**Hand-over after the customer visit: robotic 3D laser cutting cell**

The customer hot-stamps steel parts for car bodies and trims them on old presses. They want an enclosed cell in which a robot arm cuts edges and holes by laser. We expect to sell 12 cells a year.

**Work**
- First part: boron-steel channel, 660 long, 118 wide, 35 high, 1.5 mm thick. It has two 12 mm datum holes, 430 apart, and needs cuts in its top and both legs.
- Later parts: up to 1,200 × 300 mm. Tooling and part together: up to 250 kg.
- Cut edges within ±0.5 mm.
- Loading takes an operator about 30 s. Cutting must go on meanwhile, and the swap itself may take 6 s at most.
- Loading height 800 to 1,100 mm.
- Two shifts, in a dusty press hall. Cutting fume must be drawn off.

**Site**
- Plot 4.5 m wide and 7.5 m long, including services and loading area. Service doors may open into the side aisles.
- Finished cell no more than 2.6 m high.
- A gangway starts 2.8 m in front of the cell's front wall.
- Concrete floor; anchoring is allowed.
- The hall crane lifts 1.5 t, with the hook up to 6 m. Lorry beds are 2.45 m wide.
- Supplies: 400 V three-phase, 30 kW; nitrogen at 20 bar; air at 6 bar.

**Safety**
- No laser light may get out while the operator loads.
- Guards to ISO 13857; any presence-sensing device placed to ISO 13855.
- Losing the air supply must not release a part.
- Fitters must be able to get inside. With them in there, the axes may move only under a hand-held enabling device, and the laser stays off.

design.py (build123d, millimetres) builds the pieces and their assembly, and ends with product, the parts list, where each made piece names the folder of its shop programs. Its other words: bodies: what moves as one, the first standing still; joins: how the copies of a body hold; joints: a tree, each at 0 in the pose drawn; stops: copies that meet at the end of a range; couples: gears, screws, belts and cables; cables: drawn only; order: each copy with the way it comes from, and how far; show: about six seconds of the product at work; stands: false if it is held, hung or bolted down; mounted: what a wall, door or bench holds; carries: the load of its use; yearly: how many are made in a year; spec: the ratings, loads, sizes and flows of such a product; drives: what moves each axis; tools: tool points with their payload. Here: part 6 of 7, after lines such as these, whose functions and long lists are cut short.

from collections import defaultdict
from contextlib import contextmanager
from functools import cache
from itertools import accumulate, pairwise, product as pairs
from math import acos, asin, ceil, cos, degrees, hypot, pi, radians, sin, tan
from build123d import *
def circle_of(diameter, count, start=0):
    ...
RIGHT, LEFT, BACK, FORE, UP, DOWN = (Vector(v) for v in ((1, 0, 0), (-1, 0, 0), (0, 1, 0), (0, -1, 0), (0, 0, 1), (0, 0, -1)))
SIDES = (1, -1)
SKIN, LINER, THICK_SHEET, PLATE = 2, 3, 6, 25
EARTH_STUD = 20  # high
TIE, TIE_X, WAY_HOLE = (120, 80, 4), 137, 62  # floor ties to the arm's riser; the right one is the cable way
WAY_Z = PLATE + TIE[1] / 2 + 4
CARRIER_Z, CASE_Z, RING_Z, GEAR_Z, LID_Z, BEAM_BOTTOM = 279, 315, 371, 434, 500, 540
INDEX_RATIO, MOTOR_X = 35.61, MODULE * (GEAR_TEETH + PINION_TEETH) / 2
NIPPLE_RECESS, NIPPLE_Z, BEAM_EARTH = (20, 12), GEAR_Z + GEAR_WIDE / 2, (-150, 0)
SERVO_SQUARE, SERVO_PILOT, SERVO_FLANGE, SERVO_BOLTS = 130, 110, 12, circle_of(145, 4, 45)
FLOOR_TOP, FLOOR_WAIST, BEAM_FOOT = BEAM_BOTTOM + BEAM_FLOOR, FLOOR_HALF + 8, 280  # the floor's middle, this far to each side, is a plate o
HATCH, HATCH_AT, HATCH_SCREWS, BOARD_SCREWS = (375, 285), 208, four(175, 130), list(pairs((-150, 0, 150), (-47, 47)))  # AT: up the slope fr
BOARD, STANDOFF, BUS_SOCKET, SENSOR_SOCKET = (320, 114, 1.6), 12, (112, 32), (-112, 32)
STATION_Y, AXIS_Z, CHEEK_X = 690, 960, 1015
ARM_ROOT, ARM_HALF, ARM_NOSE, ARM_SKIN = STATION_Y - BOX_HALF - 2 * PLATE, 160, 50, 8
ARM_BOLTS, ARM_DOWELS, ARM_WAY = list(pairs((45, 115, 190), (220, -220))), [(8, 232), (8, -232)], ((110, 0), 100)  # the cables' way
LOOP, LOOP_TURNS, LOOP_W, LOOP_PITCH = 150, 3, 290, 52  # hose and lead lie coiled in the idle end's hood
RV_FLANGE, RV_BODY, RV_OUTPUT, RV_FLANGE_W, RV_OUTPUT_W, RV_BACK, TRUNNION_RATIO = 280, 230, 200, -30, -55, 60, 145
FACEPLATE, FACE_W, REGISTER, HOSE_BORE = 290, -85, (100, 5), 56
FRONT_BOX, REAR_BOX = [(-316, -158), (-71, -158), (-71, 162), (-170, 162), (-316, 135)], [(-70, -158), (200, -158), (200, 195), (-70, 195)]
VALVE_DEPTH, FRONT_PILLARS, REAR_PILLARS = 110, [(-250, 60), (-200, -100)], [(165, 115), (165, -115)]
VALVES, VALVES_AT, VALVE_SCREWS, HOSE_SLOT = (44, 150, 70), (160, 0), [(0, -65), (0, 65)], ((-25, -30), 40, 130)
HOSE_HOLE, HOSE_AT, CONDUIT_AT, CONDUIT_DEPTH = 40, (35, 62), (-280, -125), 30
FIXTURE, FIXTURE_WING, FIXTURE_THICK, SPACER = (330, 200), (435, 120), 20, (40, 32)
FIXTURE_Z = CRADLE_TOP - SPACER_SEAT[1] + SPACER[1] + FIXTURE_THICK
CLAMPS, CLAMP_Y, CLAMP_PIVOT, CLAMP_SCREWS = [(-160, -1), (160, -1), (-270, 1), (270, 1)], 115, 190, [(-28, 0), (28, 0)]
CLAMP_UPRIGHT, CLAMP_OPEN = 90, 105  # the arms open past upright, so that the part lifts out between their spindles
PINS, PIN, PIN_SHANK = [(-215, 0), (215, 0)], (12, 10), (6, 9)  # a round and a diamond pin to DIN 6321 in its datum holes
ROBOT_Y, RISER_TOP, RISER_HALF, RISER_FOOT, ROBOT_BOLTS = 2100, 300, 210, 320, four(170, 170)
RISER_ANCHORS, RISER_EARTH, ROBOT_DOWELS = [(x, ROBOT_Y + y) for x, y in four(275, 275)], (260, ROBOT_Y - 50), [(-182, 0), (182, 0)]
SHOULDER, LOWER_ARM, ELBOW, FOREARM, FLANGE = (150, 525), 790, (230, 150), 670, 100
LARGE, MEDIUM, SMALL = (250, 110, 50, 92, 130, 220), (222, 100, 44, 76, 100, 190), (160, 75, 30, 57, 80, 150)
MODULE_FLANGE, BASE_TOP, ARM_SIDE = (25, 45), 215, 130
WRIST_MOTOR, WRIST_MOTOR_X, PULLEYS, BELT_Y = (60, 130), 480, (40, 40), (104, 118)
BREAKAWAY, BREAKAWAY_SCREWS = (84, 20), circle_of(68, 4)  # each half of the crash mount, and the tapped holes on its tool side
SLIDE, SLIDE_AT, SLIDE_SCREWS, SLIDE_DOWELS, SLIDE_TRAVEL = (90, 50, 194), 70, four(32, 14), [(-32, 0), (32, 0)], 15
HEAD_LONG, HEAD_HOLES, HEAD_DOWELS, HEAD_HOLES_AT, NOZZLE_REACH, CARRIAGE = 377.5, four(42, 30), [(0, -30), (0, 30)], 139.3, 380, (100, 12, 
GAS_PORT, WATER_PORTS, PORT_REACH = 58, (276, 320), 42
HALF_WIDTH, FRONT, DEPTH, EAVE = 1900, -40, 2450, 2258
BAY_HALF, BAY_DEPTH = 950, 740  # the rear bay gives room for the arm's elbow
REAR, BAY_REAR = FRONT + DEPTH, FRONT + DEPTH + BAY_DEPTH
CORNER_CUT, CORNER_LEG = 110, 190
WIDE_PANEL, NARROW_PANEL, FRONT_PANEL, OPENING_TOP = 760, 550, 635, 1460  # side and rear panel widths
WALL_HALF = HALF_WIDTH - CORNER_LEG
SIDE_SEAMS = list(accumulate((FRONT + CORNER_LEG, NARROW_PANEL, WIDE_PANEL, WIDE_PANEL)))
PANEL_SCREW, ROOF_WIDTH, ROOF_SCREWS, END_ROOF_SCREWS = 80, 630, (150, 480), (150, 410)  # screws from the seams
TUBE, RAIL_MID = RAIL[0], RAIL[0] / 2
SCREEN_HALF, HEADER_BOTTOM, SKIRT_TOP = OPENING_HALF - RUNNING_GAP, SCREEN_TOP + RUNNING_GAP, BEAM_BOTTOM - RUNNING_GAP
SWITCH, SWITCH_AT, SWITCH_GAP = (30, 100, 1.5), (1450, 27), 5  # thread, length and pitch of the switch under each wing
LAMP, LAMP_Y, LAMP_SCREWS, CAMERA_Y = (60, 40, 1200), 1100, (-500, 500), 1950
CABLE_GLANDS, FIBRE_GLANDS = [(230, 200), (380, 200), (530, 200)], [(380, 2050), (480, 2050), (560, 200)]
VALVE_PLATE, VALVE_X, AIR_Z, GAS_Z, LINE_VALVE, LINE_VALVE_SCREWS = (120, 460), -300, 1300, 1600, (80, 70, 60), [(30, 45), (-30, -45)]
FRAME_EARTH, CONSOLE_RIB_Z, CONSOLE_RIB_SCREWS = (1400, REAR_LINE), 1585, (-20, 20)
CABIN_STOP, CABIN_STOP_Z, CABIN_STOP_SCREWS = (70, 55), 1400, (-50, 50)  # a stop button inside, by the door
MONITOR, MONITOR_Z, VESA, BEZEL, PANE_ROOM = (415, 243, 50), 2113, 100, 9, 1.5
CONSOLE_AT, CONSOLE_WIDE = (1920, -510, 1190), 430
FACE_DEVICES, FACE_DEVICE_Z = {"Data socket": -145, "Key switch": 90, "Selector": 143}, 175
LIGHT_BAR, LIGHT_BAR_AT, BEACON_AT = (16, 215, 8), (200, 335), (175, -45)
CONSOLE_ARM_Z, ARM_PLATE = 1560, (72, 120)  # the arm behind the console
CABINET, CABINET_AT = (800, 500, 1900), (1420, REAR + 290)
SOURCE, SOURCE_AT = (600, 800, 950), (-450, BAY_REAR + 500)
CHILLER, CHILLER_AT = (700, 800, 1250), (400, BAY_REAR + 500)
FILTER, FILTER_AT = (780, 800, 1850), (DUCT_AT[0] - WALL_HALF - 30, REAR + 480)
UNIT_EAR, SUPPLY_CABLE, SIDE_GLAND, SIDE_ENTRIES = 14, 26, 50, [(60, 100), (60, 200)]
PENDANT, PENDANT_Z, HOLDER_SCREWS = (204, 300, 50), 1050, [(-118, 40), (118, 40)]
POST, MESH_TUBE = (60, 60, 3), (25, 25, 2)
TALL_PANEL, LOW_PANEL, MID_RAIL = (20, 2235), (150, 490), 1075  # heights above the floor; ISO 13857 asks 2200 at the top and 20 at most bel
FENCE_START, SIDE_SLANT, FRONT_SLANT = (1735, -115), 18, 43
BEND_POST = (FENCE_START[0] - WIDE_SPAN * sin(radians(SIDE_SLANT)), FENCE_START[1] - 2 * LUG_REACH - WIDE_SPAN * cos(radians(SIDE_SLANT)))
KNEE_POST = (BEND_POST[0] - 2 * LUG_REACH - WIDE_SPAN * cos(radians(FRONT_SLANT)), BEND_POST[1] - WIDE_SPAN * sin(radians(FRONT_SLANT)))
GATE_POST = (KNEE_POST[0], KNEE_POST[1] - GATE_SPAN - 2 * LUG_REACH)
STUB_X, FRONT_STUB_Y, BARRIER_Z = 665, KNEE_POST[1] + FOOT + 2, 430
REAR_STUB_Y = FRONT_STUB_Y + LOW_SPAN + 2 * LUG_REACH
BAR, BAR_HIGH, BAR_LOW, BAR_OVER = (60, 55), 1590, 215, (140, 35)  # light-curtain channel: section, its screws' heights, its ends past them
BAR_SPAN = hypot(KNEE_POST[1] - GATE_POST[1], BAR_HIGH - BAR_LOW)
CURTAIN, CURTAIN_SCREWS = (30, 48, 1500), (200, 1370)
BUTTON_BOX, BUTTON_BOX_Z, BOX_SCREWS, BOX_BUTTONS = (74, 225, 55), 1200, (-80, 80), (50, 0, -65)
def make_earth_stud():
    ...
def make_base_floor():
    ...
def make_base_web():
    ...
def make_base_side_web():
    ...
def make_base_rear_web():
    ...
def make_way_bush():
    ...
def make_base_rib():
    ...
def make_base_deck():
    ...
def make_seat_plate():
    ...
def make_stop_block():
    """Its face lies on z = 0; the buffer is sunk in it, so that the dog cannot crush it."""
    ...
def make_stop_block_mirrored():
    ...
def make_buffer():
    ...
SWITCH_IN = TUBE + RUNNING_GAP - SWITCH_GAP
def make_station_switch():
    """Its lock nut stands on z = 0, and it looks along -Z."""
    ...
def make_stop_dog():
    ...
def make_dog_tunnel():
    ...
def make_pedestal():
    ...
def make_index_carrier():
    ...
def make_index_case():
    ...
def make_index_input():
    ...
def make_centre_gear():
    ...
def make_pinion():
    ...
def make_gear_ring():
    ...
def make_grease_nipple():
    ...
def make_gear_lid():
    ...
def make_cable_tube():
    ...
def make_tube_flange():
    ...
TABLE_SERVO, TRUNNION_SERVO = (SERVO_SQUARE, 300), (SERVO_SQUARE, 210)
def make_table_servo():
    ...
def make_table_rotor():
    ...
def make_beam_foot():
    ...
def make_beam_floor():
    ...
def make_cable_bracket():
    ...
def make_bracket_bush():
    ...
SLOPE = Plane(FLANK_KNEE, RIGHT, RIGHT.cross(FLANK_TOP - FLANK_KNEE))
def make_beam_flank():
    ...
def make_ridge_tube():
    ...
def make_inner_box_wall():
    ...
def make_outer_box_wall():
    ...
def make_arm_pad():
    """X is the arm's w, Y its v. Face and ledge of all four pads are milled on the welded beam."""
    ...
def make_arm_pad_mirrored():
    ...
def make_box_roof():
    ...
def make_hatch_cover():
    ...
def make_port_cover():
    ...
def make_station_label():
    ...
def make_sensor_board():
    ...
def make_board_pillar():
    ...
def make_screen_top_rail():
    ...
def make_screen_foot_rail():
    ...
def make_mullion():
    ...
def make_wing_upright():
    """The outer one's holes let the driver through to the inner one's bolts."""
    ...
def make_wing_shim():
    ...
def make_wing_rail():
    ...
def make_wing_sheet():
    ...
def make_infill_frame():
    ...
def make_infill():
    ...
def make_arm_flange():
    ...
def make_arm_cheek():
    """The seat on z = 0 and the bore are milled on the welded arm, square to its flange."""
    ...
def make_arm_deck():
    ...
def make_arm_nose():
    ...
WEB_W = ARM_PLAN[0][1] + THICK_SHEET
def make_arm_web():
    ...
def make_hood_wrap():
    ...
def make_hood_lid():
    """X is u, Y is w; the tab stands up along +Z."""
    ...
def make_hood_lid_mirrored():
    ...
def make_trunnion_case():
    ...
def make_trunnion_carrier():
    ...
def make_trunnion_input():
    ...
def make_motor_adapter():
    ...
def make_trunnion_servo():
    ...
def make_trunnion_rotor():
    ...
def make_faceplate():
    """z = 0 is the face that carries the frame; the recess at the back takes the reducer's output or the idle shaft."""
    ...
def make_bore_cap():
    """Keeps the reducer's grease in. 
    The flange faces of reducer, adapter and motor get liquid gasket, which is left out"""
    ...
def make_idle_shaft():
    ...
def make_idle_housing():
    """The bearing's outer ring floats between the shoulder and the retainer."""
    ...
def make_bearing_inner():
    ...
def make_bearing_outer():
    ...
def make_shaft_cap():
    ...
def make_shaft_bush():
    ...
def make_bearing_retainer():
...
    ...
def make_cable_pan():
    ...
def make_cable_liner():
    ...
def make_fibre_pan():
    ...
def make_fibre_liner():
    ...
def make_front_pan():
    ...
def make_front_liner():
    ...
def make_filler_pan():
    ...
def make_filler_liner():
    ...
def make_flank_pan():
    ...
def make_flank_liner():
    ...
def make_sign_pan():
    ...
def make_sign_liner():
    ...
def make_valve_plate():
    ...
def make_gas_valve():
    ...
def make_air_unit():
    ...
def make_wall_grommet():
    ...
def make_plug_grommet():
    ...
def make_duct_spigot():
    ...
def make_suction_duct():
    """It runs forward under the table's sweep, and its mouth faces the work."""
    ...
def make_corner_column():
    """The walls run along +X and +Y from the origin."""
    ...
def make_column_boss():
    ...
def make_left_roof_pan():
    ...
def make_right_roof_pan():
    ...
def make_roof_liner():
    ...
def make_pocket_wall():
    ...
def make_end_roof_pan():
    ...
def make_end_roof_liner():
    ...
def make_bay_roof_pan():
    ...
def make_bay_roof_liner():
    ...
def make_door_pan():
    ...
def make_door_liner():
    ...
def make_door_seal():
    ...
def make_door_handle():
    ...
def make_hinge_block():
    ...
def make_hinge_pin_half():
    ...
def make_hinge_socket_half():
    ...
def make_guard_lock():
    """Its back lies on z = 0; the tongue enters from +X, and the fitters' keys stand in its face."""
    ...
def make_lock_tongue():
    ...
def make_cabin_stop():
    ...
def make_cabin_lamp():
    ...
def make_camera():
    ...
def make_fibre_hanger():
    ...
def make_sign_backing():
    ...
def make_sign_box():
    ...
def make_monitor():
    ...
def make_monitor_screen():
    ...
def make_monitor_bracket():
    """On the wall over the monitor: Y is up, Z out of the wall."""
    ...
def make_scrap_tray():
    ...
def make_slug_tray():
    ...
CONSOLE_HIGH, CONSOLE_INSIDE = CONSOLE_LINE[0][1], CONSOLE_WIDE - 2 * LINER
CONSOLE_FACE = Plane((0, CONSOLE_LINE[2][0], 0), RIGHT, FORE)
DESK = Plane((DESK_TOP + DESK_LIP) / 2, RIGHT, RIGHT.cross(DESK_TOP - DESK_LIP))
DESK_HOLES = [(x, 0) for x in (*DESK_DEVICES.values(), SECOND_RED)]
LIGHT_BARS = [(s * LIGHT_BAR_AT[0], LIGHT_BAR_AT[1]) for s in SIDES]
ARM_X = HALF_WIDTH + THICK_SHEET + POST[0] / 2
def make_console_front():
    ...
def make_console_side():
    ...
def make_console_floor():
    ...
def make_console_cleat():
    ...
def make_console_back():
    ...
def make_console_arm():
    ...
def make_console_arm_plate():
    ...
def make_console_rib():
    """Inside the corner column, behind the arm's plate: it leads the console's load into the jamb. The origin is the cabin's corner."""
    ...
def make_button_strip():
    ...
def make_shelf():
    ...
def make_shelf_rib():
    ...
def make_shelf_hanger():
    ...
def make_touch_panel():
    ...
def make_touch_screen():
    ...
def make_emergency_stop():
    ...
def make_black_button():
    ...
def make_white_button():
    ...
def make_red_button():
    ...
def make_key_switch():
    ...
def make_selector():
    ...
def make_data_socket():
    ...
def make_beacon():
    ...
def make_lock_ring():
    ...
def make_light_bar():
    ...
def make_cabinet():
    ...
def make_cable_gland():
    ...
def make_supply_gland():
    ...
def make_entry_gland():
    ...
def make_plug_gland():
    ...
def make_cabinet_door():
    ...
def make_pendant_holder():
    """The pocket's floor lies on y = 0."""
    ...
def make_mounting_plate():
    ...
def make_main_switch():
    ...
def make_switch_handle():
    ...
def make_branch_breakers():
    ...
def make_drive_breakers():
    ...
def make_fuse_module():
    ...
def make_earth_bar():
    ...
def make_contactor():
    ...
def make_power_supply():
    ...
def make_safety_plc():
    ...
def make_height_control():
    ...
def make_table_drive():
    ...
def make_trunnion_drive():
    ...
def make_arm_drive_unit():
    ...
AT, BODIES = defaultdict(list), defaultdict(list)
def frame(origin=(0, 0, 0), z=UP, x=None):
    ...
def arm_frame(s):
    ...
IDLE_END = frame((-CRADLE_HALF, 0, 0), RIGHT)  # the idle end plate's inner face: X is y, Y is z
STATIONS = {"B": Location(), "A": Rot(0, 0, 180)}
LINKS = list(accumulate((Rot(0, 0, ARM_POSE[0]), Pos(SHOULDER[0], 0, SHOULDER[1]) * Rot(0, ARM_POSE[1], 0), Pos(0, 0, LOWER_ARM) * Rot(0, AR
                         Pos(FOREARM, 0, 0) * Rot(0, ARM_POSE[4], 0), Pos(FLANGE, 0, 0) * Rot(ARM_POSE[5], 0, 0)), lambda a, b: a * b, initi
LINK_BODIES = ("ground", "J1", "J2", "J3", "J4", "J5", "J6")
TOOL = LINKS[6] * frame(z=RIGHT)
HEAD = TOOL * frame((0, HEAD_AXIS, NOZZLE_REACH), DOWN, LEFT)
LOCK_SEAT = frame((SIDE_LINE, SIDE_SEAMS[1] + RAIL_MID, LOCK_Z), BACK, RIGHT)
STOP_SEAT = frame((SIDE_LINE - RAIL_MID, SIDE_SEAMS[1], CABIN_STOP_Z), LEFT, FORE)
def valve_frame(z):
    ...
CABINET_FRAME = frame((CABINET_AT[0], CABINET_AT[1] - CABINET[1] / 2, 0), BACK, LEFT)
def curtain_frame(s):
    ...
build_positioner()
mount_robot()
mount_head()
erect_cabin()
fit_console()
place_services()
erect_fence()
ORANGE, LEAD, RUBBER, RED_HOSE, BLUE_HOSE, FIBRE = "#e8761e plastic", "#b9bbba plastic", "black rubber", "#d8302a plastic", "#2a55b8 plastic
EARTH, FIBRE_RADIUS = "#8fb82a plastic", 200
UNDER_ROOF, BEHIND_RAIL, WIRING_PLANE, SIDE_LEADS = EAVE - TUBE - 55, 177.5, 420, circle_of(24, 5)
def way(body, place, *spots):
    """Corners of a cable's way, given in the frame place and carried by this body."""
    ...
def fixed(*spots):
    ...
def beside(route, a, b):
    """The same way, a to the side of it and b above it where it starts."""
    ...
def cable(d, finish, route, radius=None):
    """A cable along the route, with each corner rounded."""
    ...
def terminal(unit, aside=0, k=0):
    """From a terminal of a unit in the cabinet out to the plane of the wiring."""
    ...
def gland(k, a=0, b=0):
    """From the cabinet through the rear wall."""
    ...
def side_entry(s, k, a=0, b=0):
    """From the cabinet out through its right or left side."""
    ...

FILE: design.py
def wire_cabinet():
    outside = CABINET_AT[0] + CABINET[0] / 2 + 100
    cable(SUPPLY_CABLE, RUBBER, terminal("Main switch", -30) + side_entry(1, 1) + fixed((outside, BAY_REAR, 14), (outside, BAY_REAR + 500, 14)), 3 * SUPPLY_CABLE)
    links = [(20, ("Main switch", 10), ("Branch breakers", -115)), (14, ("Branch breakers", -90), ("Contactor", -15)), (14, ("Contactor", 15), ("Contactor", -15, 1)), (14, ("Contactor", 15, 1), ("Drive breakers", 42)),
             (10, ("Drive breakers", -44), ("Table drive", -40)), (10, ("Drive breakers", 20), ("Arm drive unit", -200)), (8, ("Drive breakers", -22), ("Trunnion drive", -30)), (8, ("Drive breakers", 0), ("Trunnion drive", -30, 1)),
             (8, ("Branch breakers", -50), ("Power supply", -30)), (12, ("Power supply", 30), ("Fuse module", -40)), (8, ("Fuse module", -15), ("Safety PLC", 190)), (8, ("Fuse module", 35), ("Height control", 40)),
             (6, ("Safety PLC", -190), ("Contactor", 0)), (6, ("Safety PLC", -180), ("Contactor", 0, 1)), (6, ("Safety PLC", -170), ("Table drive", 20)), (6, ("Safety PLC", -160), ("Trunnion drive", 30)),
             (6, ("Safety PLC", -150), ("Trunnion drive", 30, 1)), (6, ("Safety PLC", 165), ("Arm drive unit", 200)), (6, ("Safety PLC", 177), ("Height control", -40)), (6, ("Arm drive unit", 220), ("Height control", -20))]
    for d, start, end in links:
        cable(d, LEAD, terminal(*start) + terminal(*end)[::-1])
    for k, (spot, size) in enumerate(((SOURCE_AT, SOURCE), (CHILLER_AT, CHILLER), (FILTER_AT, FILTER))):
        lane, x = BAY_REAR + 20 + 18 * k, spot[0] + size[0] / 2 - 160
        last = [(x, lane, 8), (x, spot[1] + 100, 8), (x, spot[1] + 100, 80)] if k < 2 else [(x + 145, lane, 8), (x + 145, lane, 80)]
        cable(14, RUBBER, terminal("Branch breakers", 50 * k) + side_entry(-1, 1, *circle_of(17, 3)[k]) + fixed((BAY_HALF + 16 + 16 * k, lane, 8), *last))
    cable(6, LEAD, terminal("Safety PLC", 150) + side_entry(-1, 0) + fixed((BAY_HALF + 6, BAY_REAR + 6, 4), (SOURCE_AT[0], BAY_REAR + 6, 4), (*SOURCE_AT, 4), (*SOURCE_AT, 80)))
    cable(4, LEAD, terminal("Fuse module", 10) + way("ground", CABINET_FRAME, (112, 350, WIRING_PLANE), (112, 350, CABINET[1])))
    front, socket = CABINET[1] + PENDANT[2] / 2, PENDANT_Z + 150
    cable(8, RUBBER, terminal("Arm drive unit", -240) + side_entry(1, 0, *SIDE_LEADS[4]) + way("ground", CABINET_FRAME, (-470, 500, 300), (-470, 600, front), (-250, socket, front), (-PENDANT[0] / 2, socket, front)))
    for s, z in zip(SIDES, (AIR_Z, GAS_Z)):
        lane = BAY_REAR + 12 + 3 * s
        cable(5, LEAD, terminal("Safety PLC", -130 + 8 * s) + side_entry(-1, 0, 8 * s) + fixed((BAY_HALF + 12, lane, 20), (VALVE_X - 180, lane, 20)) + way("ground", valve_frame(z), (180, 60, 30), (18, 60, 30)))


def wire_earth():
    onto = lambda spot, z: ((*spot, z + 100), (*spot, z + EARTH_STUD))
    cable(9, EARTH, terminal("Earth bar", -70) + terminal("Main switch", -45)[::-1])
    cable(7, EARTH, terminal("Earth bar", -40) + gland(2, -4.5, -9) + fixed(*onto(FRAME_EARTH, TUBE)))
    cable(7, EARTH, fixed(*onto(FRAME_EARTH, TUBE)[::-1], (1300, 2150, 4), (400, RISER_EARTH[1], 4), *onto(RISER_EARTH, PLATE)))
    cable(7, EARTH, terminal("Earth bar", -10) + gland(2, 4.5, -9) + beside(TO_BEAM, 0, -22) + way("table", Location(), (*BEAM_EARTH, AXIS_Z), (*BEAM_EARTH, FLOOR_TOP + EARTH_STUD)))


def valve_port(z, side):
    """Out of a line valve's inlet (-1) or outlet (1)."""
    width, _, depth = LINE_VALVE
    return way("ground", valve_frame(z), (side * (width / 2 + 10), 0, depth / 2), (side * (width / 2 + 90), 0, depth / 2))


def through_rear(k):
    x, z = FIBRE_GLANDS[k]
    return fixed(*((x - WIDE_PANEL, y, z) for y in (BAY_REAR + (350 if z > SOURCE[2] else 60), BAY_REAR - 270)))


def pipe_supplies():
    for d, finish, x, z in ((10, BLUE_HOSE, -100, AIR_Z), (8, RUBBER, -60, GAS_Z)):
        cable(d, finish, fixed((x, BAY_REAR + 1000, d / 2), (x, BAY_REAR + 350, d / 2), (x, BAY_REAR + 350, z)) + valve_port(z, -1)[::-1])


TO_BEAM = fixed((700, ROBOT_Y + TIE_X, WAY_Z), (TIE_X, ROBOT_Y + TIE_X, WAY_Z), (TIE_X, 200, WAY_Z), (0, 0, WAY_Z)) + way("table", Location(), (0, 0, AXIS_Z))
INTO_HOOD = [(STATION_Y, 0, ARM_WAY[0][0]), (ARM_ROOT - 105, 0, ARM_WAY[0][0] - 14), (200, 0, 215)]
SERVICE_LOOP = [(*spot, LOOP_W - LOOP_PITCH * k / 8) for k, spot in enumerate(circle_of(LOOP, 8) * LOOP_TURNS)]

def wire_station(station, k):
    body, turned = f"trunnion {station}", STATIONS[station]
    motor_end = RV_BACK + PLATE + TRUNNION_SERVO[1] - 7
    cable(12, ORANGE, terminal("Trunnion drive", 0, k) + gland(0, *circle_of(17, 3, 90)[k + 1]) + beside(TO_BEAM, 16 * k - 8, 6)
          + way("table", turned * arm_frame(1), *INTO_HOOD, (120, 23, motor_end), (13, 23, motor_end)))
    board = turned * SLOPE.location * frame((0, HATCH_AT, -STANDOFF), DOWN)
    socket = lambda spot: way("table", board, (*spot, 11), (*spot, 60))
    cable(8, LEAD, terminal("Safety PLC", 12 * k) + gland(2, 9 * k - 4.5, 9) + beside(TO_BEAM, 30 * k - 15, -8) + socket(BUS_SOCKET)[::-1])

    # The shaft's bush grips air hose and sensor lead; their coil in the hood winds half a turn up or down, between 130 and 180 across
    through_idler = way("table", turned * arm_frame(-1), *INTO_HOOD, *SERVICE_LOOP) + way(body, turned * arm_frame(-1), (0, 0, WEB_W + 15)) + way(body, turned * arm_frame(-1), (0, 0, FACE_W - PLATE - 55))
    cradle = turned * Pos(0, -STATION_Y, AXIS_Z)
    box = cradle * IDLE_END
    valves = lambda y: way(body, box, (VALVES_AT[0] - VALVES[0] / 2, y, 55))
    supply = valve_port(AIR_Z, 1) + fixed((VALVE_X - 130, BAY_REAR + 60, FIBRE_GLANDS[2][1])) + beside(through_rear(2), 9 * k - 4.5, 0) + fixed((0, 2800 + 9 * k, 4), (760, 2600 + 9 * k, 4), (760, ROBOT_Y + TIE_X, WAY_Z))
    cable(8, BLUE_HOSE, supply + beside(TO_BEAM, 10 * k - 5, -12) + beside(through_idler, 0, 8) + valves(8))
    cable(10, LEAD, socket(SENSOR_SOCKET) + beside(through_idler, 0, -8) + valves(-8))

    deck, wing = FIXTURE_Z, FIXTURE_WING[0]
    conduit = way(body, box, (VALVES_AT[0], -VALVES[1] / 2 + 20, 40), (VALVES_AT[0] - 80, CONDUIT_AT[1], CONDUIT_DEPTH), (*CONDUIT_AT, CONDUIT_DEPTH), (*CONDUIT_AT, VALVE_DEPTH + 40))
    cable(30, RUBBER, conduit + way(body, cradle, (-640, -90, 70), (-500, -30, 30), (20 - wing, 0, deck + 15)), 90)
    for n, (x, side) in enumerate(CLAMPS):
        clamp = cradle * Pos(0, 0, FIXTURE_Z) * clamp_place(x, side)
        run = [(20 - wing, side * (8 + 6 * n), deck + 15), (-FIXTURE[0] - 15, side * 135, deck + 12), (-FIXTURE[0], side * (FIXTURE[1] - 4), deck + 5 + 6 * (x > 0)), (x - 30, side * (FIXTURE[1] - 4), deck + 5 + 6 * (x > 0))]
        cable(5, RUBBER, way(body, cradle, *run) + way(body, clamp, (0, -70, 150), (0, -18, 150)))
        for port, (z, finish) in enumerate(((25, BLUE_HOSE), (95, RED_HOSE))):
            a, b = circle_of(19, 4, 45)[n]
            y = SIDES[port] * -HOSE_AT[0]
            out = way(body, box, *((out, y + b, VALVE_DEPTH - HOSE_AT[1] + a) for out in (VALVES_AT[0] + VALVES[0] / 2, REAR_BOX[1][0] + 55)))
            lane = FIXTURE[1] + 12 + 9 * n
            height = deck + 20 + 50 * port
            low, between = deck + 45 + 25 * port, (PINS[1][0] + CLAMPS[3][0]) / 2 * (1 if x > 0 else -1)
            if side > 0:
                run = [(-640, lane + 30, height), (x - 60, lane, height)]
            elif x < 0:
                run = [(-640, lane - 30, height + 30), (-wing - 20, -60, low), (between, -75, low), (between, -FIXTURE[1], low)]
            else:
                run = [(-640, lane + 30, height), (between, lane, height), (between, 100, low), (between, -FIXTURE[1], low)]
            cable(8, finish if side > 0 else RED_HOSE, out + way(body, cradle, *run) + way(body, clamp, (0, -85, z), (0, -36, z)))


def wire_positioner():
    plug = (MOTOR_X, 0.18 * SERVO_SQUARE)
    cable(14, ORANGE, terminal("Table drive") + gland(0, 0, 8) + beside(TO_BEAM, 0, 19) + way("table", Location(), (*plug, AXIS_Z), (*plug, BEAM_BOTTOM + TABLE_SERVO[1])))
    for k, station in enumerate(STATIONS):
        wire_station(station, k)
    for k, s in enumerate(SIDES):
        x, y, tail = s * SWITCH_AT[0], SWITCH_AT[1], SKIRT_TOP - TUBE + SWITCH_IN - SWITCH[1]
        cable(5, LEAD, terminal("Safety PLC", 30 + 10 * k) + gland(2, 12 * s, 0) + fixed((1400, 2000, 3), (1400, 1650, 3), (x, 1600, 3), (x, 130, 3), (x, 130, 200), (x, y, tail - 60), (x, y, tail)))


def wire_arm():
    link = lambda k, *spots: way(LINK_BODIES[k], LINKS[k], *spots)
    cable(22, RUBBER, terminal("Arm drive unit") + gland(1, -4.5) + fixed((600, 2150, 12), (400, ROBOT_Y + 480, 12)) + link(0, (-480, 25, 95), (-251, 25, 95)))
    up_j1 = link(0, (-215, 25, 95), (0, 0, 95)) + link(1, (0, 0, 400))
    j1_top, j2_top = BASE_TOP + LARGE[1] + LARGE[5], (SHOULDER[0], ARM_SIDE - LARGE[1] - LARGE[5], SHOULDER[1] + LARGE[3])
    cable(10, ORANGE, beside(up_j1, 12, 0) + link(1, (0, 23, j1_top + 50), (-LARGE[3], 23, j1_top + 50), (-LARGE[3], 23, j1_top)))
    cable(10, ORANGE, beside(up_j1, -12, 0) + link(1, (0, -130, 480), (j2_top[0] - 23, j2_top[1] - 50, 520), (j2_top[0] - 23, j2_top[1] - 50, j2_top[2]), (j2_top[0] - 23, *j2_top[1:])))
    inside = (ARM_SIDE + HUB_OUTSIDE) / 2
    to_elbow = up_j1 + link(1, (10, -90, 490), (SHOULDER[0], -90, SHOULDER[1])) + link(2, (0, inside, 0), (0, inside, LOWER_ARM)) + link(3, (0, -25, 0))
    j3_top = ARM_SIDE - MEDIUM[1] - MEDIUM[5]
    cable(9, ORANGE, beside(to_elbow, 0, 11) + link(3, (0, j3_top - 45, 18), (-MEDIUM[3], j3_top - 45, 18), (-MEDIUM[3], j3_top, 18)))
    to_housing = to_elbow[:-1] + link(3, (0, -25, 0), (30, -25, 60), (30, -25, ELBOW[1] - 8))
    j4_top = (ELBOW[0] - SMALL[1] - SMALL[5], -14, ELBOW[1] + SMALL[3])
    cable(7, ORANGE, beside(to_housing, 0, -10) + link(3, (-35, -14, 170), (-35, *j4_top[1:]), j4_top))
    to_wrist = to_housing + link(3, (110, 0, ELBOW[1])) + link(4, (300, 0, 0), (410, -72, 0))
    cable(7, ORANGE, beside(to_wrist, 4, 0) + link(4, (WRIST_MOTOR_X, -85, 11), (WRIST_MOTOR_X, MOTOR_SEAT - WRIST_MOTOR[1], 11)))
    j6_top = J6_SEAT - J6_MOTOR[1]  # its plug is angled, and the lead comes from the side
    cable(6, ORANGE, beside(to_wrist, -4, 0) + link(4, (FOREARM - 60, -81, -10), (FOREARM, -81, 0)) + link(5, (4, -34, 0), (j6_top + 15, -35, 11), (j6_top + 6, -6, 11)))


def dress_head():
    ring = EAVE - TUBE - 80
    # A loop hangs behind the arm and pays out through the hanger's ring
    hanger = fixed((-450, 2860, 1500), (-450, 2430, 1500), (-330, 2410, ring), (0, CAMERA_Y + 300, ring), (0, CAMERA_Y - 200, ring))
    head = lambda *spots: way("head slide", HEAD, *spots)
    x = FIBRE_GLANDS[0][0] - WIDE_PANEL
    cable(12, FIBRE, fixed((x, BAY_REAR + 350, SOURCE[2])) + through_rear(0) + hanger + head((0, 0, HEAD_LONG + 250), (0, 0, HEAD_LONG)), FIBRE_RADIUS)
    for s, z, finish in zip(SIDES, WATER_PORTS, (BLUE_HOSE, RED_HOSE)):
        x = CHILLER_AT[0] + 20 * s
        cable(6, finish, fixed((x, BAY_REAR + 350, CHILLER[2]), (x, BAY_REAR + 350, 1700)) + beside(through_rear(1), 6 * s, 6) + beside(hanger, 12 * s, -6)
              + head((14 * s, 0, HEAD_LONG + 200), (s * (PORT_REACH + 28), 0, HEAD_LONG), (s * (PORT_REACH + 28), 0, z), (s * PORT_REACH, 0, z)), FIBRE_RADIUS)
        cable(20, finish, fixed((CHILLER_AT[0] - CHILLER[0] / 2, CHILLER_AT[1] + 80 * s, 400), (SOURCE_AT[0] + SOURCE[0] / 2, CHILLER_AT[1] + 80 * s, 400)))
    cable(8, RUBBER, valve_port(GAS_Z, 1) + fixed((VALVE_X - 130, BAY_REAR + 350, 1750)) + beside(through_rear(1), 0, -6) + beside(hanger, 0, -13)
          + head((0, 14, HEAD_LONG + 200), (-PORT_REACH - 40, 14, HEAD_LONG - 30), (-PORT_REACH - 40, 0, GAS_PORT), (-PORT_REACH, 0, GAS_PORT)), FIBRE_RADIUS)
    lead = terminal("Height control") + gland(1, 11) + fixed((1330, 2190, UNDER_ROOF - 30), (600, 2250, ring), (500, 2900, ring), (-300, 2900, ring)) + beside(hanger, 0, 13)
    socket = lambda z: way("J6", TOOL, (80, SLIDE_AT, SLIDE_Z + z), (SLIDE[0] / 2, SLIDE_AT, SLIDE_Z + z))
    cable(8, LEAD, lead + way("J6", TOOL, (70, SLIDE_AT + 60, -200)) + socket(35))
    cable(4, LEAD, socket(70)[::-1] + head((-65, -20, 80), (-34, -20, 80)))
    cable(4, LEAD, socket(15)[::-1] + way("J6", TOOL, (80, 0, BREAKAWAY[1] / 2), (BREAKAWAY[0] / 2, 0, BREAKAWAY[1] / 2)))


def wire_cabin():
    def overhead(k, *spots):
        x = BAY_HALF + CABLE_GLANDS[2][0] + 7 * k - 14
        return terminal("Safety PLC", -40 - 10 * k) + gland(2, 3 * k - 6, 0) + fixed((x, 2190, UNDER_ROOF), *spots)

    lamp_end, lamp_z = LAMP_Y + LAMP_SCREWS[1] - 30, EAVE - TUBE - LAMP[1] / 2
    for k, s in enumerate(SIDES):
        cable(6, LEAD, overhead(k, (s * (2 * ROOF_WIDTH - 100), lamp_end + 200 + 300 * k, UNDER_ROOF), (s * 2 * ROOF_WIDTH, lamp_end + 80, lamp_z), (s * 2 * ROOF_WIDTH, lamp_end, lamp_z)))
    camera = (45 - 2 * ROOF_WIDTH, CAMERA_Y, EAVE - TUBE - 18)
    cable(6, LEAD, overhead(2, (camera[0] + 150, CAMERA_Y + 130, UNDER_ROOF), (camera[0] + 60, *camera[1:]), camera))
    cable(6, LEAD, overhead(3, (1500, 200, UNDER_ROOF), (0, 200, MONITOR_Z), (0, FRONT, MONITOR_Z)))
    cable(5, RUBBER, fixed((-2 * ROOF_WIDTH, CAMERA_Y - 45, camera[2]), (-2 * ROOF_WIDTH + 100, CAMERA_Y - 150, UNDER_ROOF), (-400, 200, UNDER_ROOF), (-6, 150, MONITOR_Z), (-6, FRONT, MONITOR_Z)))
    cable(6, LEAD, terminal("Safety PLC", 60) + gland(2, 0, 4) + fixed((1700, 2000, 3), (1700, SIDE_SEAMS[1] + 62, 3)) + way("ground", LOCK_SEAT, (0, 800, 22), (0, 95, 22)))
    cable(6, LEAD, terminal("Safety PLC", 70) + gland(1, 0, 15) + fixed((1690, 2000, 3), (1690, SIDE_SEAMS[1], 3)) + way("ground", STOP_SEAT, (0, -1200, 20), (0, -CABIN_STOP[0] / 2, 20)))


def wire_outside():
    def along_wall(k):
        x = HALF_WIDTH + 10 + 10 * k
        return terminal("Safety PLC", 80 + 14 * k) + side_entry(1, 0, *SIDE_LEADS[k]) + fixed((x, REAR - 100, 6))

    hub = (ARM_X, CONSOLE_AT[1] - 50, CONSOLE_ARM_Z)
    cable(12, LEAD, along_wall(0) + fixed((HALF_WIDTH + 10, FRONT + CORNER_LEG + 60, 6), (ARM_X, FRONT + CORNER_LEG + 60, CONSOLE_ARM_Z), (ARM_X, CONSOLE_AT[1] - 100, CONSOLE_ARM_Z)))
    devices = [DESK.location * Pos(spot) for spot in DESK_HOLES] + [CONSOLE_FACE.location * Pos(x, FACE_DEVICE_Z) for x in FACE_DEVICES.values()] + [Pos(*BEACON_AT, CONSOLE_HIGH)]
    terminals = [(place, -45) for place in devices] + [(CONSOLE_FACE.location * Pos(spot), 0) for spot in LIGHT_BARS]
    for (place, z), (s, finish) in pairs(terminals, zip(SIDES, (RED_HOSE, BLUE_HOSE))):
        cable(2, finish, way("ground", Pos(CONSOLE_AT) * place, (2 * s, 0, z), (2 * s, 0, -75)) + fixed(hub, (hub[0], hub[1] - 50, hub[2])))

    # Through the slot between the first post's tube and the wall, then along the inside of the right-hand panels; a coil of spare length stands against the skirt
    outer, gap = POST[0] / 2 + 8, FENCE_START[1] + POST[1] / 2 + MESH_TUBE[1] + 8
    coil = [(1540 + x, -20 - 2 * k, 10 + (d + d * sin(radians(a))) / 2) for k, (d, a, x) in enumerate((d, a, d * cos(radians(a)) / 2) for d in (270, 440) for a in range(270, -90, -45))]
    to_fence = lambda k: along_wall(k) + fixed((HALF_WIDTH + 10 + 10 * k, FRONT + CORNER_CUT - 5 * k, 6), (HALF_WIDTH - CORNER_CUT + 20 + 10 * k, gap, 40 + 8 * k), (WALL_HALF - 30, gap, 40 + 8 * k))
    fence = lambda k: beside(fixed((FENCE_START[0] - 45, FENCE_START[1] - 110, BEHIND_RAIL), (BEND_POST[0] - 12, BEND_POST[1] + 75, BEHIND_RAIL), (BEND_POST[0] - 75, BEND_POST[1] + 8, BEHIND_RAIL),
                                   (KNEE_POST[0] + 60, KNEE_POST[1] + outer, BEHIND_RAIL), (KNEE_POST[0] - outer - 45, KNEE_POST[1] + outer + 12, BEHIND_RAIL)), 0, 8 * k - 16)
    (x, y), front = GATE_POST, GATE_POST[1] - POST[0] / 2 - 12
    cable(8, RUBBER, to_fence(1) + fixed(*coil, (1500, -70, 10)) + fence(1)[:1], 130)
    cable(8, LEAD, fence(1) + fixed((x - outer - 40, KNEE_POST[1] - 90, 150), (x - 20, KNEE_POST[1] - 160, BEHIND_RAIL), (x - 20, y + 90, BEHIND_RAIL), (x - outer - 4, y + 40, BEHIND_RAIL + 20), (x - outer - 4, y, 280)))
    cable(18, RUBBER, fixed((x - outer - 4, y, 280), (x - outer - 4, front, 300), (x - 8, front, 400), (x - 8, front, BUTTON_BOX_Z - BUTTON_BOX[1] / 2)), 55)
    low_rail = LOW_PANEL[0] + MESH_TUBE[0] / 2
    round_barrier = [(s * (STUB_X + outer), y, z) for s in SIDES for y, z in ((FRONT_STUB_Y - 60, low_rail), (REAR_STUB_Y + outer, low_rail), (REAR_STUB_Y + outer, BARRIER_Z))[::s]]
    for k, s in enumerate(SIDES):
        lead = fence(2 + k) if s > 0 else fence(2 + k)[:-1] + fixed(*round_barrier, (-STUB_X + outer, FRONT_STUB_Y - 70, low_rail))
        cable(6, LEAD, to_fence(2 + k) + lead + way("ground", curtain_frame(s), (0, 27, -70), (0, 27, (BAR_SPAN - CURTAIN[2]) / 2)))

    # A tie holds the left curtain's bar to its post
    cable(3, RUBBER, fixed(*((-x + a, y + b, BAR_HIGH + 15) for a, b in ((0, 32), (-32, 32), (-32, -32), (32, -44), (87, -44), (87, 32), (0, 32)))), 4)


def wire_flow_switches():
    """From the PLC along the rear wall, and up into chiller and filter from below"""
    for k, x in enumerate((CHILLER_AT[0], FILTER_AT[0] + FILTER[0] / 2 - 15)):
        lane = BAY_REAR + 70 + 6 * k
        last = [(x, lane, 80)] if k else [(*CHILLER_AT, 3), (*CHILLER_AT, 80)]
        cable(5, LEAD, terminal("Safety PLC", -100 - 10 * k) + side_entry(-1, 0, 0, 8 * SIDES[k]) + fixed((BAY_HALF + 58 + 6 * k, lane, 3), (x, lane, 3), *last))


wire_cabinet()
wire_earth()
pipe_supplies()
wire_positioner()
wire_arm()
dress_head()
wire_cabin()
wire_outside()
wire_flow_switches()


# -------------------- One cycle: cut a window and a bevel on station A, park, clamp station B and exchange

def arm_at(*angles):
    return dict(zip(LINK_BODIES[1:], angles))


WINDOW = [arm_at(-2.7, 37.6, -21.2, 0, 48.7, -2.7), arm_at(2.7, 37.6, -21.2, 0, 48.7, 2.7), arm_at(2.8, 34.4, -17.3, 0, 47.9, 2.8), arm_at(-2.8, 34.4, -17.3, 0, 47.9, -2.8)]
BEVEL = [arm_at(4.2, 25.7, -1.7, -21.9, 24.2, 13.4), arm_at(0, 24.9, -1.7, 0, 21.7, 0), arm_at(-4.2, 25.7, -1.7, 21.9, 24.2, -13.4)]
SHOW = [
    {"move": {**arm_at(-2.7, 37.1, -27.4, 0, 55.3, -2.7), "trunnion B": 30}, "seconds": 0.7},
    {"move": {**WINDOW[0], "head slide": 10}, "seconds": 0.3},
    *({"move": corner, "seconds": 0.25, "steady": True} for corner in (*WINDOW[1:], WINDOW[0])),
    {"move": {**arm_at(-2.7, 37.2, -23.8, 0, 51.6, -2.7), "head slide": 0}, "seconds": 0.15},
    {"move": {**arm_at(4.2, 24.4, -2.3, -21.3, 26.1, 12.6), "trunnion A": 20, "trunnion B": 0}, "seconds": 0.4},
    {"move": {**BEVEL[0], "head slide": 10}, "seconds": 0.15},
    *({"move": pose, "seconds": 0.25, "steady": True} for pose in BEVEL[1:]),
    {"move": {**arm_at(-4.5, 19.2, -6, 19.2, 34.4, -9.1), "head slide": 0}, "seconds": 0.2},
    {"move": {**arm_at(0, 0, 0, 0, 0, 0), "trunnion A": 0, **{f"clamp B{k + 1}": -CLAMP_UPRIGHT for k in range(len(CLAMPS))}}, "seconds": 0.8},
    {"move": {"table": 180}, "seconds": 4.5},
]


if __name__ == "__main__":
    assembly = Compound(children=[
        *[at * make_base_floor() for at in AT["Base floor"]],  # Base floor
        *[at * make_base_web() for at in AT["Base web"]],  # Base web
        *[at * make_base_side_web() for at in AT["Base side web"]],  # Base side web
        *[at * make_base_rear_web() for at in AT["Base rear web"]],  # Base rear web
        *[at * make_base_deck() for at in AT["Base deck"]],  # Base deck
        *[at * make_base_rib() for at in AT["Base rib"]],  # Base rib
        *[at * make_floor_tie() for at in AT["Floor tie"]],  # Floor tie
        *[at * make_riser_foot() for at in AT["Riser foot"]],  # Riser foot
        *[at * make_riser_wall() for at in AT["Riser wall"]],  # Riser wall
        *[at * make_riser_top() for at in AT["Riser top"]],  # Riser top
        *[at * make_earth_stud() for at in AT["Earth stud"]],  # Earth stud
        *[at * make_way_bush() for at in AT["Way bush"]],  # Way bush
        *[at * make_slug_tray() for at in AT["Slug tray"]],  # Slug tray
        *[at * make_index_case() for at in AT["Index case"]],  # Index case
        *[at * make_index_carrier() for at in AT["Index carrier"]],  # Index carrier
        *[at * make_index_input() for at in AT["Index input"]],  # Index input
        *[at * make_stop_dog() for at in AT["Stop dog"]],  # Stop dog
        *[at * make_pedestal() for at in AT["Pedestal"]],  # Pedestal
        *[at * make_seat_plate() for at in AT["Seat plate"]],  # Seat plate
        *[at * make_dog_tunnel() for at in AT["Dog tunnel"]],  # Dog tunnel
        *[at * make_stop_block() for at in AT["Stop block"]],  # Stop block
        *[at * make_buffer() for at in AT["Buffer"]],  # Buffer
        *[at * make_stop_block_mirrored() for at in AT["Stop block mirrored"]],  # Stop block mirrored
        *[at * make_centre_gear() for at in AT["Centre gear"]],  # Centre gear
        *[at * make_gear_ring() for at in AT["Gear ring"]],  # Gear ring
        *[at * make_grease_nipple() for at in AT["Grease nipple"]],  # Grease nipple
        *[at * make_gear_lid() for at in AT["Gear lid"]],  # Gear lid
        *[at * make_cable_tube() for at in AT["Cable tube"]],  # Cable tube
        *[at * make_tube_flange() for at in AT["Tube flange"]],  # Tube flange
        *[at * make_table_servo() for at in AT["Table servo"]],  # Table servo
        *[at * make_table_rotor() for at in AT["Table rotor"]],  # Table rotor
        *[at * make_pinion() for at in AT["Pinion"]],  # Pinion
        *[at * make_beam_foot() for at in AT["Beam foot"]],  # Beam foot
        *[at * make_beam_floor() for at in AT["Beam floor"]],  # Beam floor
        *[at * make_cable_bracket() for at in AT["Cable bracket"]],  # Cable bracket
        *[at * make_inner_box_wall() for at in AT["Inner box wall"]],  # Inner box wall
        *[at * make_outer_box_wall() for at in AT["Outer box wall"]],  # Outer box wall
        *[at * make_ridge_tube() for at in AT["Ridge tube"]],  # Ridge tube
        *[at * make_beam_flank() for at in AT["Beam flank"]],  # Beam flank
        *[at * make_arm_pad() for at in AT["Arm pad"]],  # Arm pad
        *[at * make_box_roof() for at in AT["Box roof"]],  # Box roof
        *[at * make_arm_pad_mirrored() for at in AT["Arm pad mirrored"]],  # Arm pad mirrored
        *[at * make_bracket_bush() for at in AT["Bracket bush"]],  # Bracket bush
        *[at * make_arm_cheek() for at in AT["Arm cheek"]],  # Arm cheek
        *[at * make_arm_flange() for at in AT["Arm flange"]],  # Arm flange
        *[at * make_arm_deck() for at in AT["Arm deck"]],  # Arm deck
        *[at * make_arm_nose() for at in AT["Arm nose"]],  # Arm nose
        *[at * make_arm_web() for at in AT["Arm web"]],  # Arm web
        *[at * make_trunnion_case() for at in AT["Trunnion case"]],  # Trunnion case
        *[at * make_trunnion_carrier() for at in AT["Trunnion carrier"]],  # Trunnion carrier
        *[at * make_trunnion_input() for at in AT["Trunnion input"]],  # Trunnion input
        *[at * make_motor_adapter() for at in AT["Motor adapter"]],  # Motor adapter
        *[at * make_trunnion_servo() for at in AT["Trunnion servo"]],  # Trunnion servo
        *[at * make_trunnion_rotor() for at in AT["Trunnion rotor"]],  # Trunnion rotor
        *[at * make_faceplate() for at in AT["Faceplate"]],  # Faceplate
        *[at * make_bore_cap() for at in AT["Bore cap"]],  # Bore cap
        *[at * make_hood_wrap() for at in AT["Hood wrap"]],  # Hood wrap
        *[at * make_hood_lid_mirrored() for at in AT["Hood lid mirrored"]],  # Hood lid mirrored
        *[at * make_hood_lid() for at in AT["Hood lid"]],  # Hood lid
        *[at * make_frame_rail() for at in AT["Frame rail"]],  # Frame rail
        *[at * make_frame_cross_tube() for at in AT["Frame cross tube"]],  # Frame cross tube
        *[at * make_frame_deck() for at in AT["Frame deck"]],  # Frame deck
        *[at * make_idle_end_plate() for at in AT["Idle end plate"]],  # Idle end plate
        *[at * make_drive_end_plate() for at in AT["Drive end plate"]],  # Drive end plate
        *[at * make_upright_band() for at in AT["Upright band"]],  # Upright band
        *[at * make_idle_housing() for at in AT["Idle housing"]],  # Idle housing
        *[at * make_idle_shaft() for at in AT["Idle shaft"]],  # Idle shaft
        *[at * make_bearing_inner() for at in AT["Bearing inner"]],  # Bearing inner
        *[at * make_bearing_outer() for at in AT["Bearing outer"]],  # Bearing outer
        *[at * make_shaft_cap() for at in AT["Shaft cap"]],  # Shaft cap
        *[at * make_shaft_bush() for at in AT["Shaft bush"]],  # Shaft bush
        *[at * make_bearing_retainer() for at in AT["Bearing retainer"]],  # Bearing retainer
        *[at * make_valve_block() for at in AT["Valve block"]],  # Valve block
        *[at * make_cover_pillar() for at in AT["Cover pillar"]],  # Cover pillar
        *[at * make_rear_valve_cover() for at in AT["Rear valve cover"]],  # Rear valve cover
        *[at * make_cover_grommet() for at in AT["Cover grommet"]],  # Cover grommet
        *[at * make_front_valve_cover() for at in AT["Front valve cover"]],  # Front valve cover
        *[at * make_rest_pin() for at in AT["Rest pin"]],  # Rest pin
        *[at * make_fixture_spacer() for at in AT["Fixture spacer"]],  # Fixture spacer
        *[at * make_fixture_plate() for at in AT["Fixture plate"]],  # Fixture plate
        *[at * make_nest_post() for at in AT["Nest post"]],  # Nest post
        *[at * make_rest_pad() for at in AT["Rest pad"]],  # Rest pad
        *[at * make_pin_post() for at in AT["Pin post"]],  # Pin post
        *[at * make_round_pin() for at in AT["Round pin"]],  # Round pin
        *[at * make_diamond_pin() for at in AT["Diamond pin"]],  # Diamond pin
        *[at * make_locating_block() for at in AT["Locating block"]],  # Locating block
        *[at * make_block_rib() for at in AT["Block rib"]],  # Block rib
        *[at * make_fixture_eye() for at in AT["Fixture eye"]],  # Fixture eye
        *[at * make_clamp_body() for at in AT["Clamp body"]],  # Clamp body
        *[at * make_clamp_arm() for at in AT["Clamp arm"]],  # Clamp arm
        *[at * make_clamp_lever() for at in AT["Clamp lever"]],  # Clamp lever
        *[at * make_hatch_cover() for at in AT["Hatch cover"]],  # Hatch cover
        *[at * make_board_pillar() for at in AT["Board pillar"]],  # Board pillar
        *[at * make_sensor_board() for at in AT["Sensor board"]],  # Sensor board
        *[at * make_station_label() for at in AT["Station label"]],  # Station label
        *[at * make_port_cover() for at in AT["Port cover"]],  # Port cover
        *[at * make_workpiece() for at in AT["Workpiece"]],  # Workpiece
        *[at * make_screen_foot_rail() for at in AT["Screen foot rail"]],  # Screen foot rail
        *[at * make_mullion() for at in AT["Mullion"]],  # Mullion
        *[at * make_wing_upright() for at in AT["Wing upright"]],  # Wing upright
        *[at * make_wing_rail() for at in AT["Wing rail"]],  # Wing rail
        *[at * make_screen_top_rail() for at in AT["Screen top rail"]],  # Screen top rail
        *[at * make_wing_sheet() for at in AT["Wing sheet"]],  # Wing sheet
        *[at * make_infill_frame() for at in AT["Infill frame"]],  # Infill frame
        *[at * make_infill() for at in AT["Infill"]],  # Infill
        *[at * make_wing_shim() for at in AT["Wing shim"]],  # Wing shim
        *[at * make_robot_base() for at in AT["Robot base"]],  # Robot base
        *[at * make_connector_plate() for at in AT["Connector plate"]],  # Connector plate
        *[at * make_turret() for at in AT["Turret"]],  # Turret
        *[at * make_lower_arm() for at in AT["Lower arm"]],  # Lower arm
        *[at * make_hub_cover() for at in AT["Hub cover"]],  # Hub cover
        *[at * make_elbow_housing() for at in AT["Elbow housing"]],  # Elbow housing
        *[at * make_elbow_cover() for at in AT["Elbow cover"]],  # Elbow cover
        *[at * make_forearm() for at in AT["Forearm"]],  # Forearm
        *[at * make_wrist_housing() for at in AT["Wrist housing"]],  # Wrist housing
        *[at * make_large_reducer_case() for at in AT["Large reducer case"]],  # Large reducer case
        *[at * make_large_reducer_carrier() for at in AT["Large reducer carrier"]],  # Large reducer carrier
        *[at * make_large_servo() for at in AT["Large servo"]],  # Large servo
        *[at * make_large_rotor() for at in AT["Large rotor"]],  # Large rotor
        *[at * make_medium_reducer_case() for at in AT["Medium reducer case"]],  # Medium reducer case
        *[at * make_medium_reducer_carrier() for at in AT["Medium reducer carrier"]],  # Medium reducer carrier
        *[at * make_medium_servo() for at in AT["Medium servo"]],  # Medium servo
        *[at * make_medium_rotor() for at in AT["Medium rotor"]],  # Medium rotor
        *[at * make_small_reducer_case() for at in AT["Small reducer case"]],  # Small reducer case
        *[at * make_small_reducer_carrier() for at in AT["Small reducer carrier"]],  # Small reducer carrier
        *[at * make_small_servo() for at in AT["Small servo"]],  # Small servo
        *[at * make_small_rotor() for at in AT["Small rotor"]],  # Small rotor
        *[at * make_wrist_servo() for at in AT["Wrist servo"]],  # Wrist servo
        *[at * make_wrist_rotor() for at in AT["Wrist rotor"]],  # Wrist rotor
        *[at * make_wrist_belt() for at in AT["Wrist belt"]],  # Wrist belt
        *[at * make_belt_cover() for at in AT["Belt cover"]],  # Belt cover
        *[at * make_j5_spline() for at in AT["J5 spline"]],  # J5 spline
        *[at * make_j5_flexspline() for at in AT["J5 flexspline"]],  # J5 flexspline
        *[at * make_j5_wave_generator() for at in AT["J5 wave generator"]],  # J5 wave generator
        *[at * make_j6_servo() for at in AT["J6 servo"]],  # J6 servo
        *[at * make_j6_rotor() for at in AT["J6 rotor"]],  # J6 rotor
        *[at * make_j6_spline() for at in AT["J6 spline"]],  # J6 spline
        *[at * make_tool_flange() for at in AT["Tool flange"]],  # Tool flange
        *[at * make_breakaway_base() for at in AT["Breakaway base"]],  # Breakaway base

        *[at * make_breakaway_plate() for at in AT["Breakaway plate"]],  # Breakaway plate
        *[at * make_head_adapter() for at in AT["Head adapter"]],  # Head adapter
        *[at * make_slide_body() for at in AT["Slide body"]],  # Slide body
        *[at * make_slide_carriage() for at in AT["Slide carriage"]],  # Slide carriage
        *[at * make_cutting_head() for at in AT["Cutting head"]],  # Cutting head
        *[at * make_ceramic_ring() for at in AT["Ceramic ring"]],  # Ceramic ring
        *[at * make_nozzle() for at in AT["Nozzle"]],  # Nozzle
        *[at * make_lens() for at in AT["Lens"]],  # Lens
        *[at * make_skirt_sill() for at in AT["Skirt sill"]],  # Skirt sill
        *[at * make_skirt_stud() for at in AT["Skirt stud"]],  # Skirt stud
        *[at * make_skirt_rail() for at in AT["Skirt rail"]],  # Skirt rail
        *[at * make_tunnel_skirt() for at in AT["Tunnel skirt"]],  # Tunnel skirt
        *[at * make_outer_skirt() for at in AT["Outer skirt"]],  # Outer skirt
        *[at * make_tunnel_flap() for at in AT["Tunnel flap"]],  # Tunnel flap
        *[at * make_low_brush() for at in AT["Low brush"]],  # Low brush
        *[at * make_station_switch() for at in AT["Station switch"]],  # Station switch
        *[at * make_inner_skirt() for at in AT["Inner skirt"]],  # Inner skirt
        *[at * make_skirt_flap() for at in AT["Skirt flap"]],  # Skirt flap
        *[at * make_scrap_tray() for at in AT["Scrap tray"]],  # Scrap tray
        *[at * make_suction_duct() for at in AT["Suction duct"]],  # Suction duct
        *[at * make_jamb() for at in AT["Jamb"]],  # Jamb
        *[at * make_header() for at in AT["Header"]],  # Header
        *[at * make_seal_post() for at in AT["Seal post"]],  # Seal post
        *[at * make_front_beam() for at in AT["Front beam"]],  # Front beam
        *[at * make_side_sill_mirrored() for at in AT["Side sill mirrored"]],  # Side sill mirrored
        *[at * make_side_beam() for at in AT["Side beam"]],  # Side beam
        *[at * make_lock_stud() for at in AT["Lock stud"]],  # Lock stud
        *[at * make_wall_stud() for at in AT["Wall stud"]],  # Wall stud
        *[at * make_corner_post() for at in AT["Corner post"]],  # Corner post
        *[at * make_rear_sill() for at in AT["Rear sill"]],  # Rear sill
        *[at * make_mouth_post() for at in AT["Mouth post"]],  # Mouth post
        *[at * make_side_sill() for at in AT["Side sill"]],  # Side sill
        *[at * make_rear_beam() for at in AT["Rear beam"]],  # Rear beam
        *[at * make_roof_beam() for at in AT["Roof beam"]],  # Roof beam
        *[at * make_lifting_beam() for at in AT["Lifting beam"]],  # Lifting beam
        *[at * make_eye_boss() for at in AT["Eye boss"]],  # Eye boss
        *[at * make_top_brush() for at in AT["Top brush"]],  # Top brush
        *[at * make_side_brush() for at in AT["Side brush"]],  # Side brush
        *[at * make_cabin_lamp() for at in AT["Cabin lamp"]],  # Cabin lamp
        *[at * make_camera() for at in AT["Camera"]],  # Camera
        *[at * make_fibre_hanger() for at in AT["Fibre hanger"]],  # Fibre hanger
        *[at * make_cabin_stop() for at in AT["Cabin stop"]],  # Cabin stop
        *[at * make_bay_sill() for at in AT["Bay sill"]],  # Bay sill
        *[at * make_bay_beam() for at in AT["Bay beam"]],  # Bay beam
        *[at * make_bay_side_rail_mirrored() for at in AT["Bay side rail mirrored"]],  # Bay side rail mirrored
        *[at * make_splice_plate() for at in AT["Splice plate"]],  # Splice plate
        *[at * make_bay_side_rail() for at in AT["Bay side rail"]],  # Bay side rail
        *[at * make_filler_pan() for at in AT["Filler pan"]],  # Filler pan
        *[at * make_filler_liner() for at in AT["Filler liner"]],  # Filler liner
        *[at * make_front_pan() for at in AT["Front pan"]],  # Front pan
        *[at * make_front_liner() for at in AT["Front liner"]],  # Front liner
        *[at * make_flank_pan() for at in AT["Flank pan"]],  # Flank pan
        *[at * make_flank_liner() for at in AT["Flank liner"]],  # Flank liner
        *[at * make_sign_pan() for at in AT["Sign pan"]],  # Sign pan
        *[at * make_sign_liner() for at in AT["Sign liner"]],  # Sign liner
        *[at * make_monitor_bracket() for at in AT["Monitor bracket"]],  # Monitor bracket
        *[at * make_narrow_pan() for at in AT["Narrow pan"]],  # Narrow pan
        *[at * make_narrow_liner() for at in AT["Narrow liner"]],  # Narrow liner
        *[at * make_seam_strip() for at in AT["Seam strip"]],  # Seam strip
        *[at * make_inlet_pan() for at in AT["Inlet pan"]],  # Inlet pan
        *[at * make_inlet_liner() for at in AT["Inlet liner"]],  # Inlet liner
        *[at * make_duct_pan() for at in AT["Duct pan"]],  # Duct pan
        *[at * make_duct_liner() for at in AT["Duct liner"]],  # Duct liner
        *[at * make_duct_spigot() for at in AT["Duct spigot"]],  # Duct spigot
        *[at * make_corner_cover() for at in AT["Corner cover"]],  # Corner cover
        *[at * make_fibre_pan() for at in AT["Fibre pan"]],  # Fibre pan
        *[at * make_fibre_liner() for at in AT["Fibre liner"]],  # Fibre liner
        *[at * make_valve_plate() for at in AT["Valve plate"]],  # Valve plate
        *[at * make_wall_grommet() for at in AT["Wall grommet"]],  # Wall grommet
        *[at * make_cable_pan() for at in AT["Cable pan"]],  # Cable pan
        *[at * make_cable_liner() for at in AT["Cable liner"]],  # Cable liner
        *[at * make_plug_grommet() for at in AT["Plug grommet"]],  # Plug grommet
        *[at * make_wide_pan() for at in AT["Wide pan"]],  # Wide pan
        *[at * make_wide_liner() for at in AT["Wide liner"]],  # Wide liner
        *[at * make_hinge_block() for at in AT["Hinge block"]],  # Hinge block
        *[at * make_hinge_pin_half() for at in AT["Hinge pin half"]],  # Hinge pin half
        *[at * make_doorway_pan() for at in AT["Doorway pan"]],  # Doorway pan
        *[at * make_doorway_liner() for at in AT["Doorway liner"]],  # Doorway liner
        *[at * make_corner_column() for at in AT["Corner column"]],  # Corner column
        *[at * make_column_boss() for at in AT["Column boss"]],  # Column boss
        *[at * make_console_rib() for at in AT["Console rib"]],  # Console rib
        *[at * make_console_arm_plate() for at in AT["Console arm plate"]],  # Console arm plate
        *[at * make_console_arm() for at in AT["Console arm"]],  # Console arm
        *[at * make_console_back() for at in AT["Console back"]],  # Console back
        *[at * make_air_unit() for at in AT["Air unit"]],  # Air unit
        *[at * make_gas_valve() for at in AT["Gas valve"]],  # Gas valve
        *[at * make_sign_backing() for at in AT["Sign backing"]],  # Sign backing
        *[at * make_sign_box() for at in AT["Sign box"]],  # Sign box
        *[at * make_monitor() for at in AT["Monitor"]],  # Monitor
        *[at * make_monitor_screen() for at in AT["Monitor screen"]],  # Monitor screen
        *[at * make_bay_roof_pan() for at in AT["Bay roof pan"]],  # Bay roof pan
        *[at * make_bay_roof_liner() for at in AT["Bay roof liner"]],  # Bay roof liner
        *[at * make_left_roof_pan() for at in AT["Left roof pan"]],  # Left roof pan
        *[at * make_pocket_wall() for at in AT["Pocket wall"]],  # Pocket wall
        *[at * make_roof_liner() for at in AT["Roof liner"]],  # Roof liner
        *[at * make_right_roof_pan() for at in AT["Right roof pan"]],  # Right roof pan
        *[at * make_end_roof_pan() for at in AT["End roof pan"]],  # End roof pan
        *[at * make_end_roof_liner() for at in AT["End roof liner"]],  # End roof liner
        *[at * make_lifting_eye() for at in AT["Lifting eye"]],  # Lifting eye
        *[at * make_guard_lock() for at in AT["Guard lock"]],  # Guard lock
        *[at * make_door_pan() for at in AT["Door pan"]],  # Door pan
        *[at * make_door_liner() for at in AT["Door liner"]],  # Door liner
        *[at * make_door_handle() for at in AT["Door handle"]],  # Door handle
        *[at * make_hinge_socket_half() for at in AT["Hinge socket half"]],  # Hinge socket half
        *[at * make_door_seal() for at in AT["Door seal"]],  # Door seal
        *[at * make_lock_tongue() for at in AT["Lock tongue"]],  # Lock tongue
        *[at * make_console_front() for at in AT["Console front"]],  # Console front
        *[at * make_console_side() for at in AT["Console side"]],  # Console side
        *[at * make_console_floor() for at in AT["Console floor"]],  # Console floor
        *[at * make_console_cleat() for at in AT["Console cleat"]],  # Console cleat
        *[at * make_shelf() for at in AT["Shelf"]],  # Shelf
        *[at * make_shelf_hanger() for at in AT["Shelf hanger"]],  # Shelf hanger
        *[at * make_shelf_rib() for at in AT["Shelf rib"]],  # Shelf rib
        *[at * make_button_strip() for at in AT["Button strip"]],  # Button strip
        *[at * make_emergency_stop() for at in AT["Emergency stop"]],  # Emergency stop
        *[at * make_lock_ring() for at in AT["Lock ring"]],  # Lock ring
        *[at * make_black_button() for at in AT["Black button"]],  # Black button
        *[at * make_white_button() for at in AT["White button"]],  # White button
        *[at * make_red_button() for at in AT["Red button"]],  # Red button
        *[at * make_data_socket() for at in AT["Data socket"]],  # Data socket
        *[at * make_key_switch() for at in AT["Key switch"]],  # Key switch
        *[at * make_selector() for at in AT["Selector"]],  # Selector
        *[at * make_beacon() for at in AT["Beacon"]],  # Beacon
        *[at * make_touch_panel() for at in AT["Touch panel"]],  # Touch panel
        *[at * make_touch_screen() for at in AT["Touch screen"]],  # Touch screen
        *[at * make_light_bar() for at in AT["Light bar"]],  # Light bar
        *[at * make_cabinet() for at in AT["Cabinet"]],  # Cabinet
        *[at * make_cable_gland() for at in AT["Cable gland"]],  # Cable gland
        *[at * make_supply_gland() for at in AT["Supply gland"]],  # Supply gland
        *[at * make_entry_gland() for at in AT["Entry gland"]],  # Entry gland
        *[at * make_plug_gland() for at in AT["Plug gland"]],  # Plug gland
        *[at * make_mounting_plate() for at in AT["Mounting plate"]],  # Mounting plate
        *[at * make_main_switch() for at in AT["Main switch"]],  # Main switch
        *[at * make_contactor() for at in AT["Contactor"]],  # Contactor
        *[at * make_power_supply() for at in AT["Power supply"]],  # Power supply
        *[at * make_safety_plc() for at in AT["Safety PLC"]],  # Safety PLC
        *[at * make_height_control() for at in AT["Height control"]],  # Height control
        *[at * make_table_drive() for at in AT["Table drive"]],  # Table drive
        *[at * make_trunnion_drive() for at in AT["Trunnion drive"]],  # Trunnion drive
        *[at * make_arm_drive_unit() for at in AT["Arm drive unit"]],  # Arm drive unit
        *[at * make_fuse_module() for at in AT["Fuse module"]],  # Fuse module
        *[at * make_drive_breakers() for at in AT["Drive breakers"]],  # Drive breakers
        *[at * make_branch_breakers() for at in AT["Branch breakers"]],  # Branch breakers
        *[at * make_earth_bar() for at in AT["Earth bar"]],  # Earth bar
        *[at * make_cabinet_door() for at in AT["Cabinet door"]],  # Cabinet door
        *[at * make_switch_handle() for at in AT["Switch handle"]],  # Switch handle
        *[at * make_pendant_holder() for at in AT["Pendant holder"]],  # Pendant holder
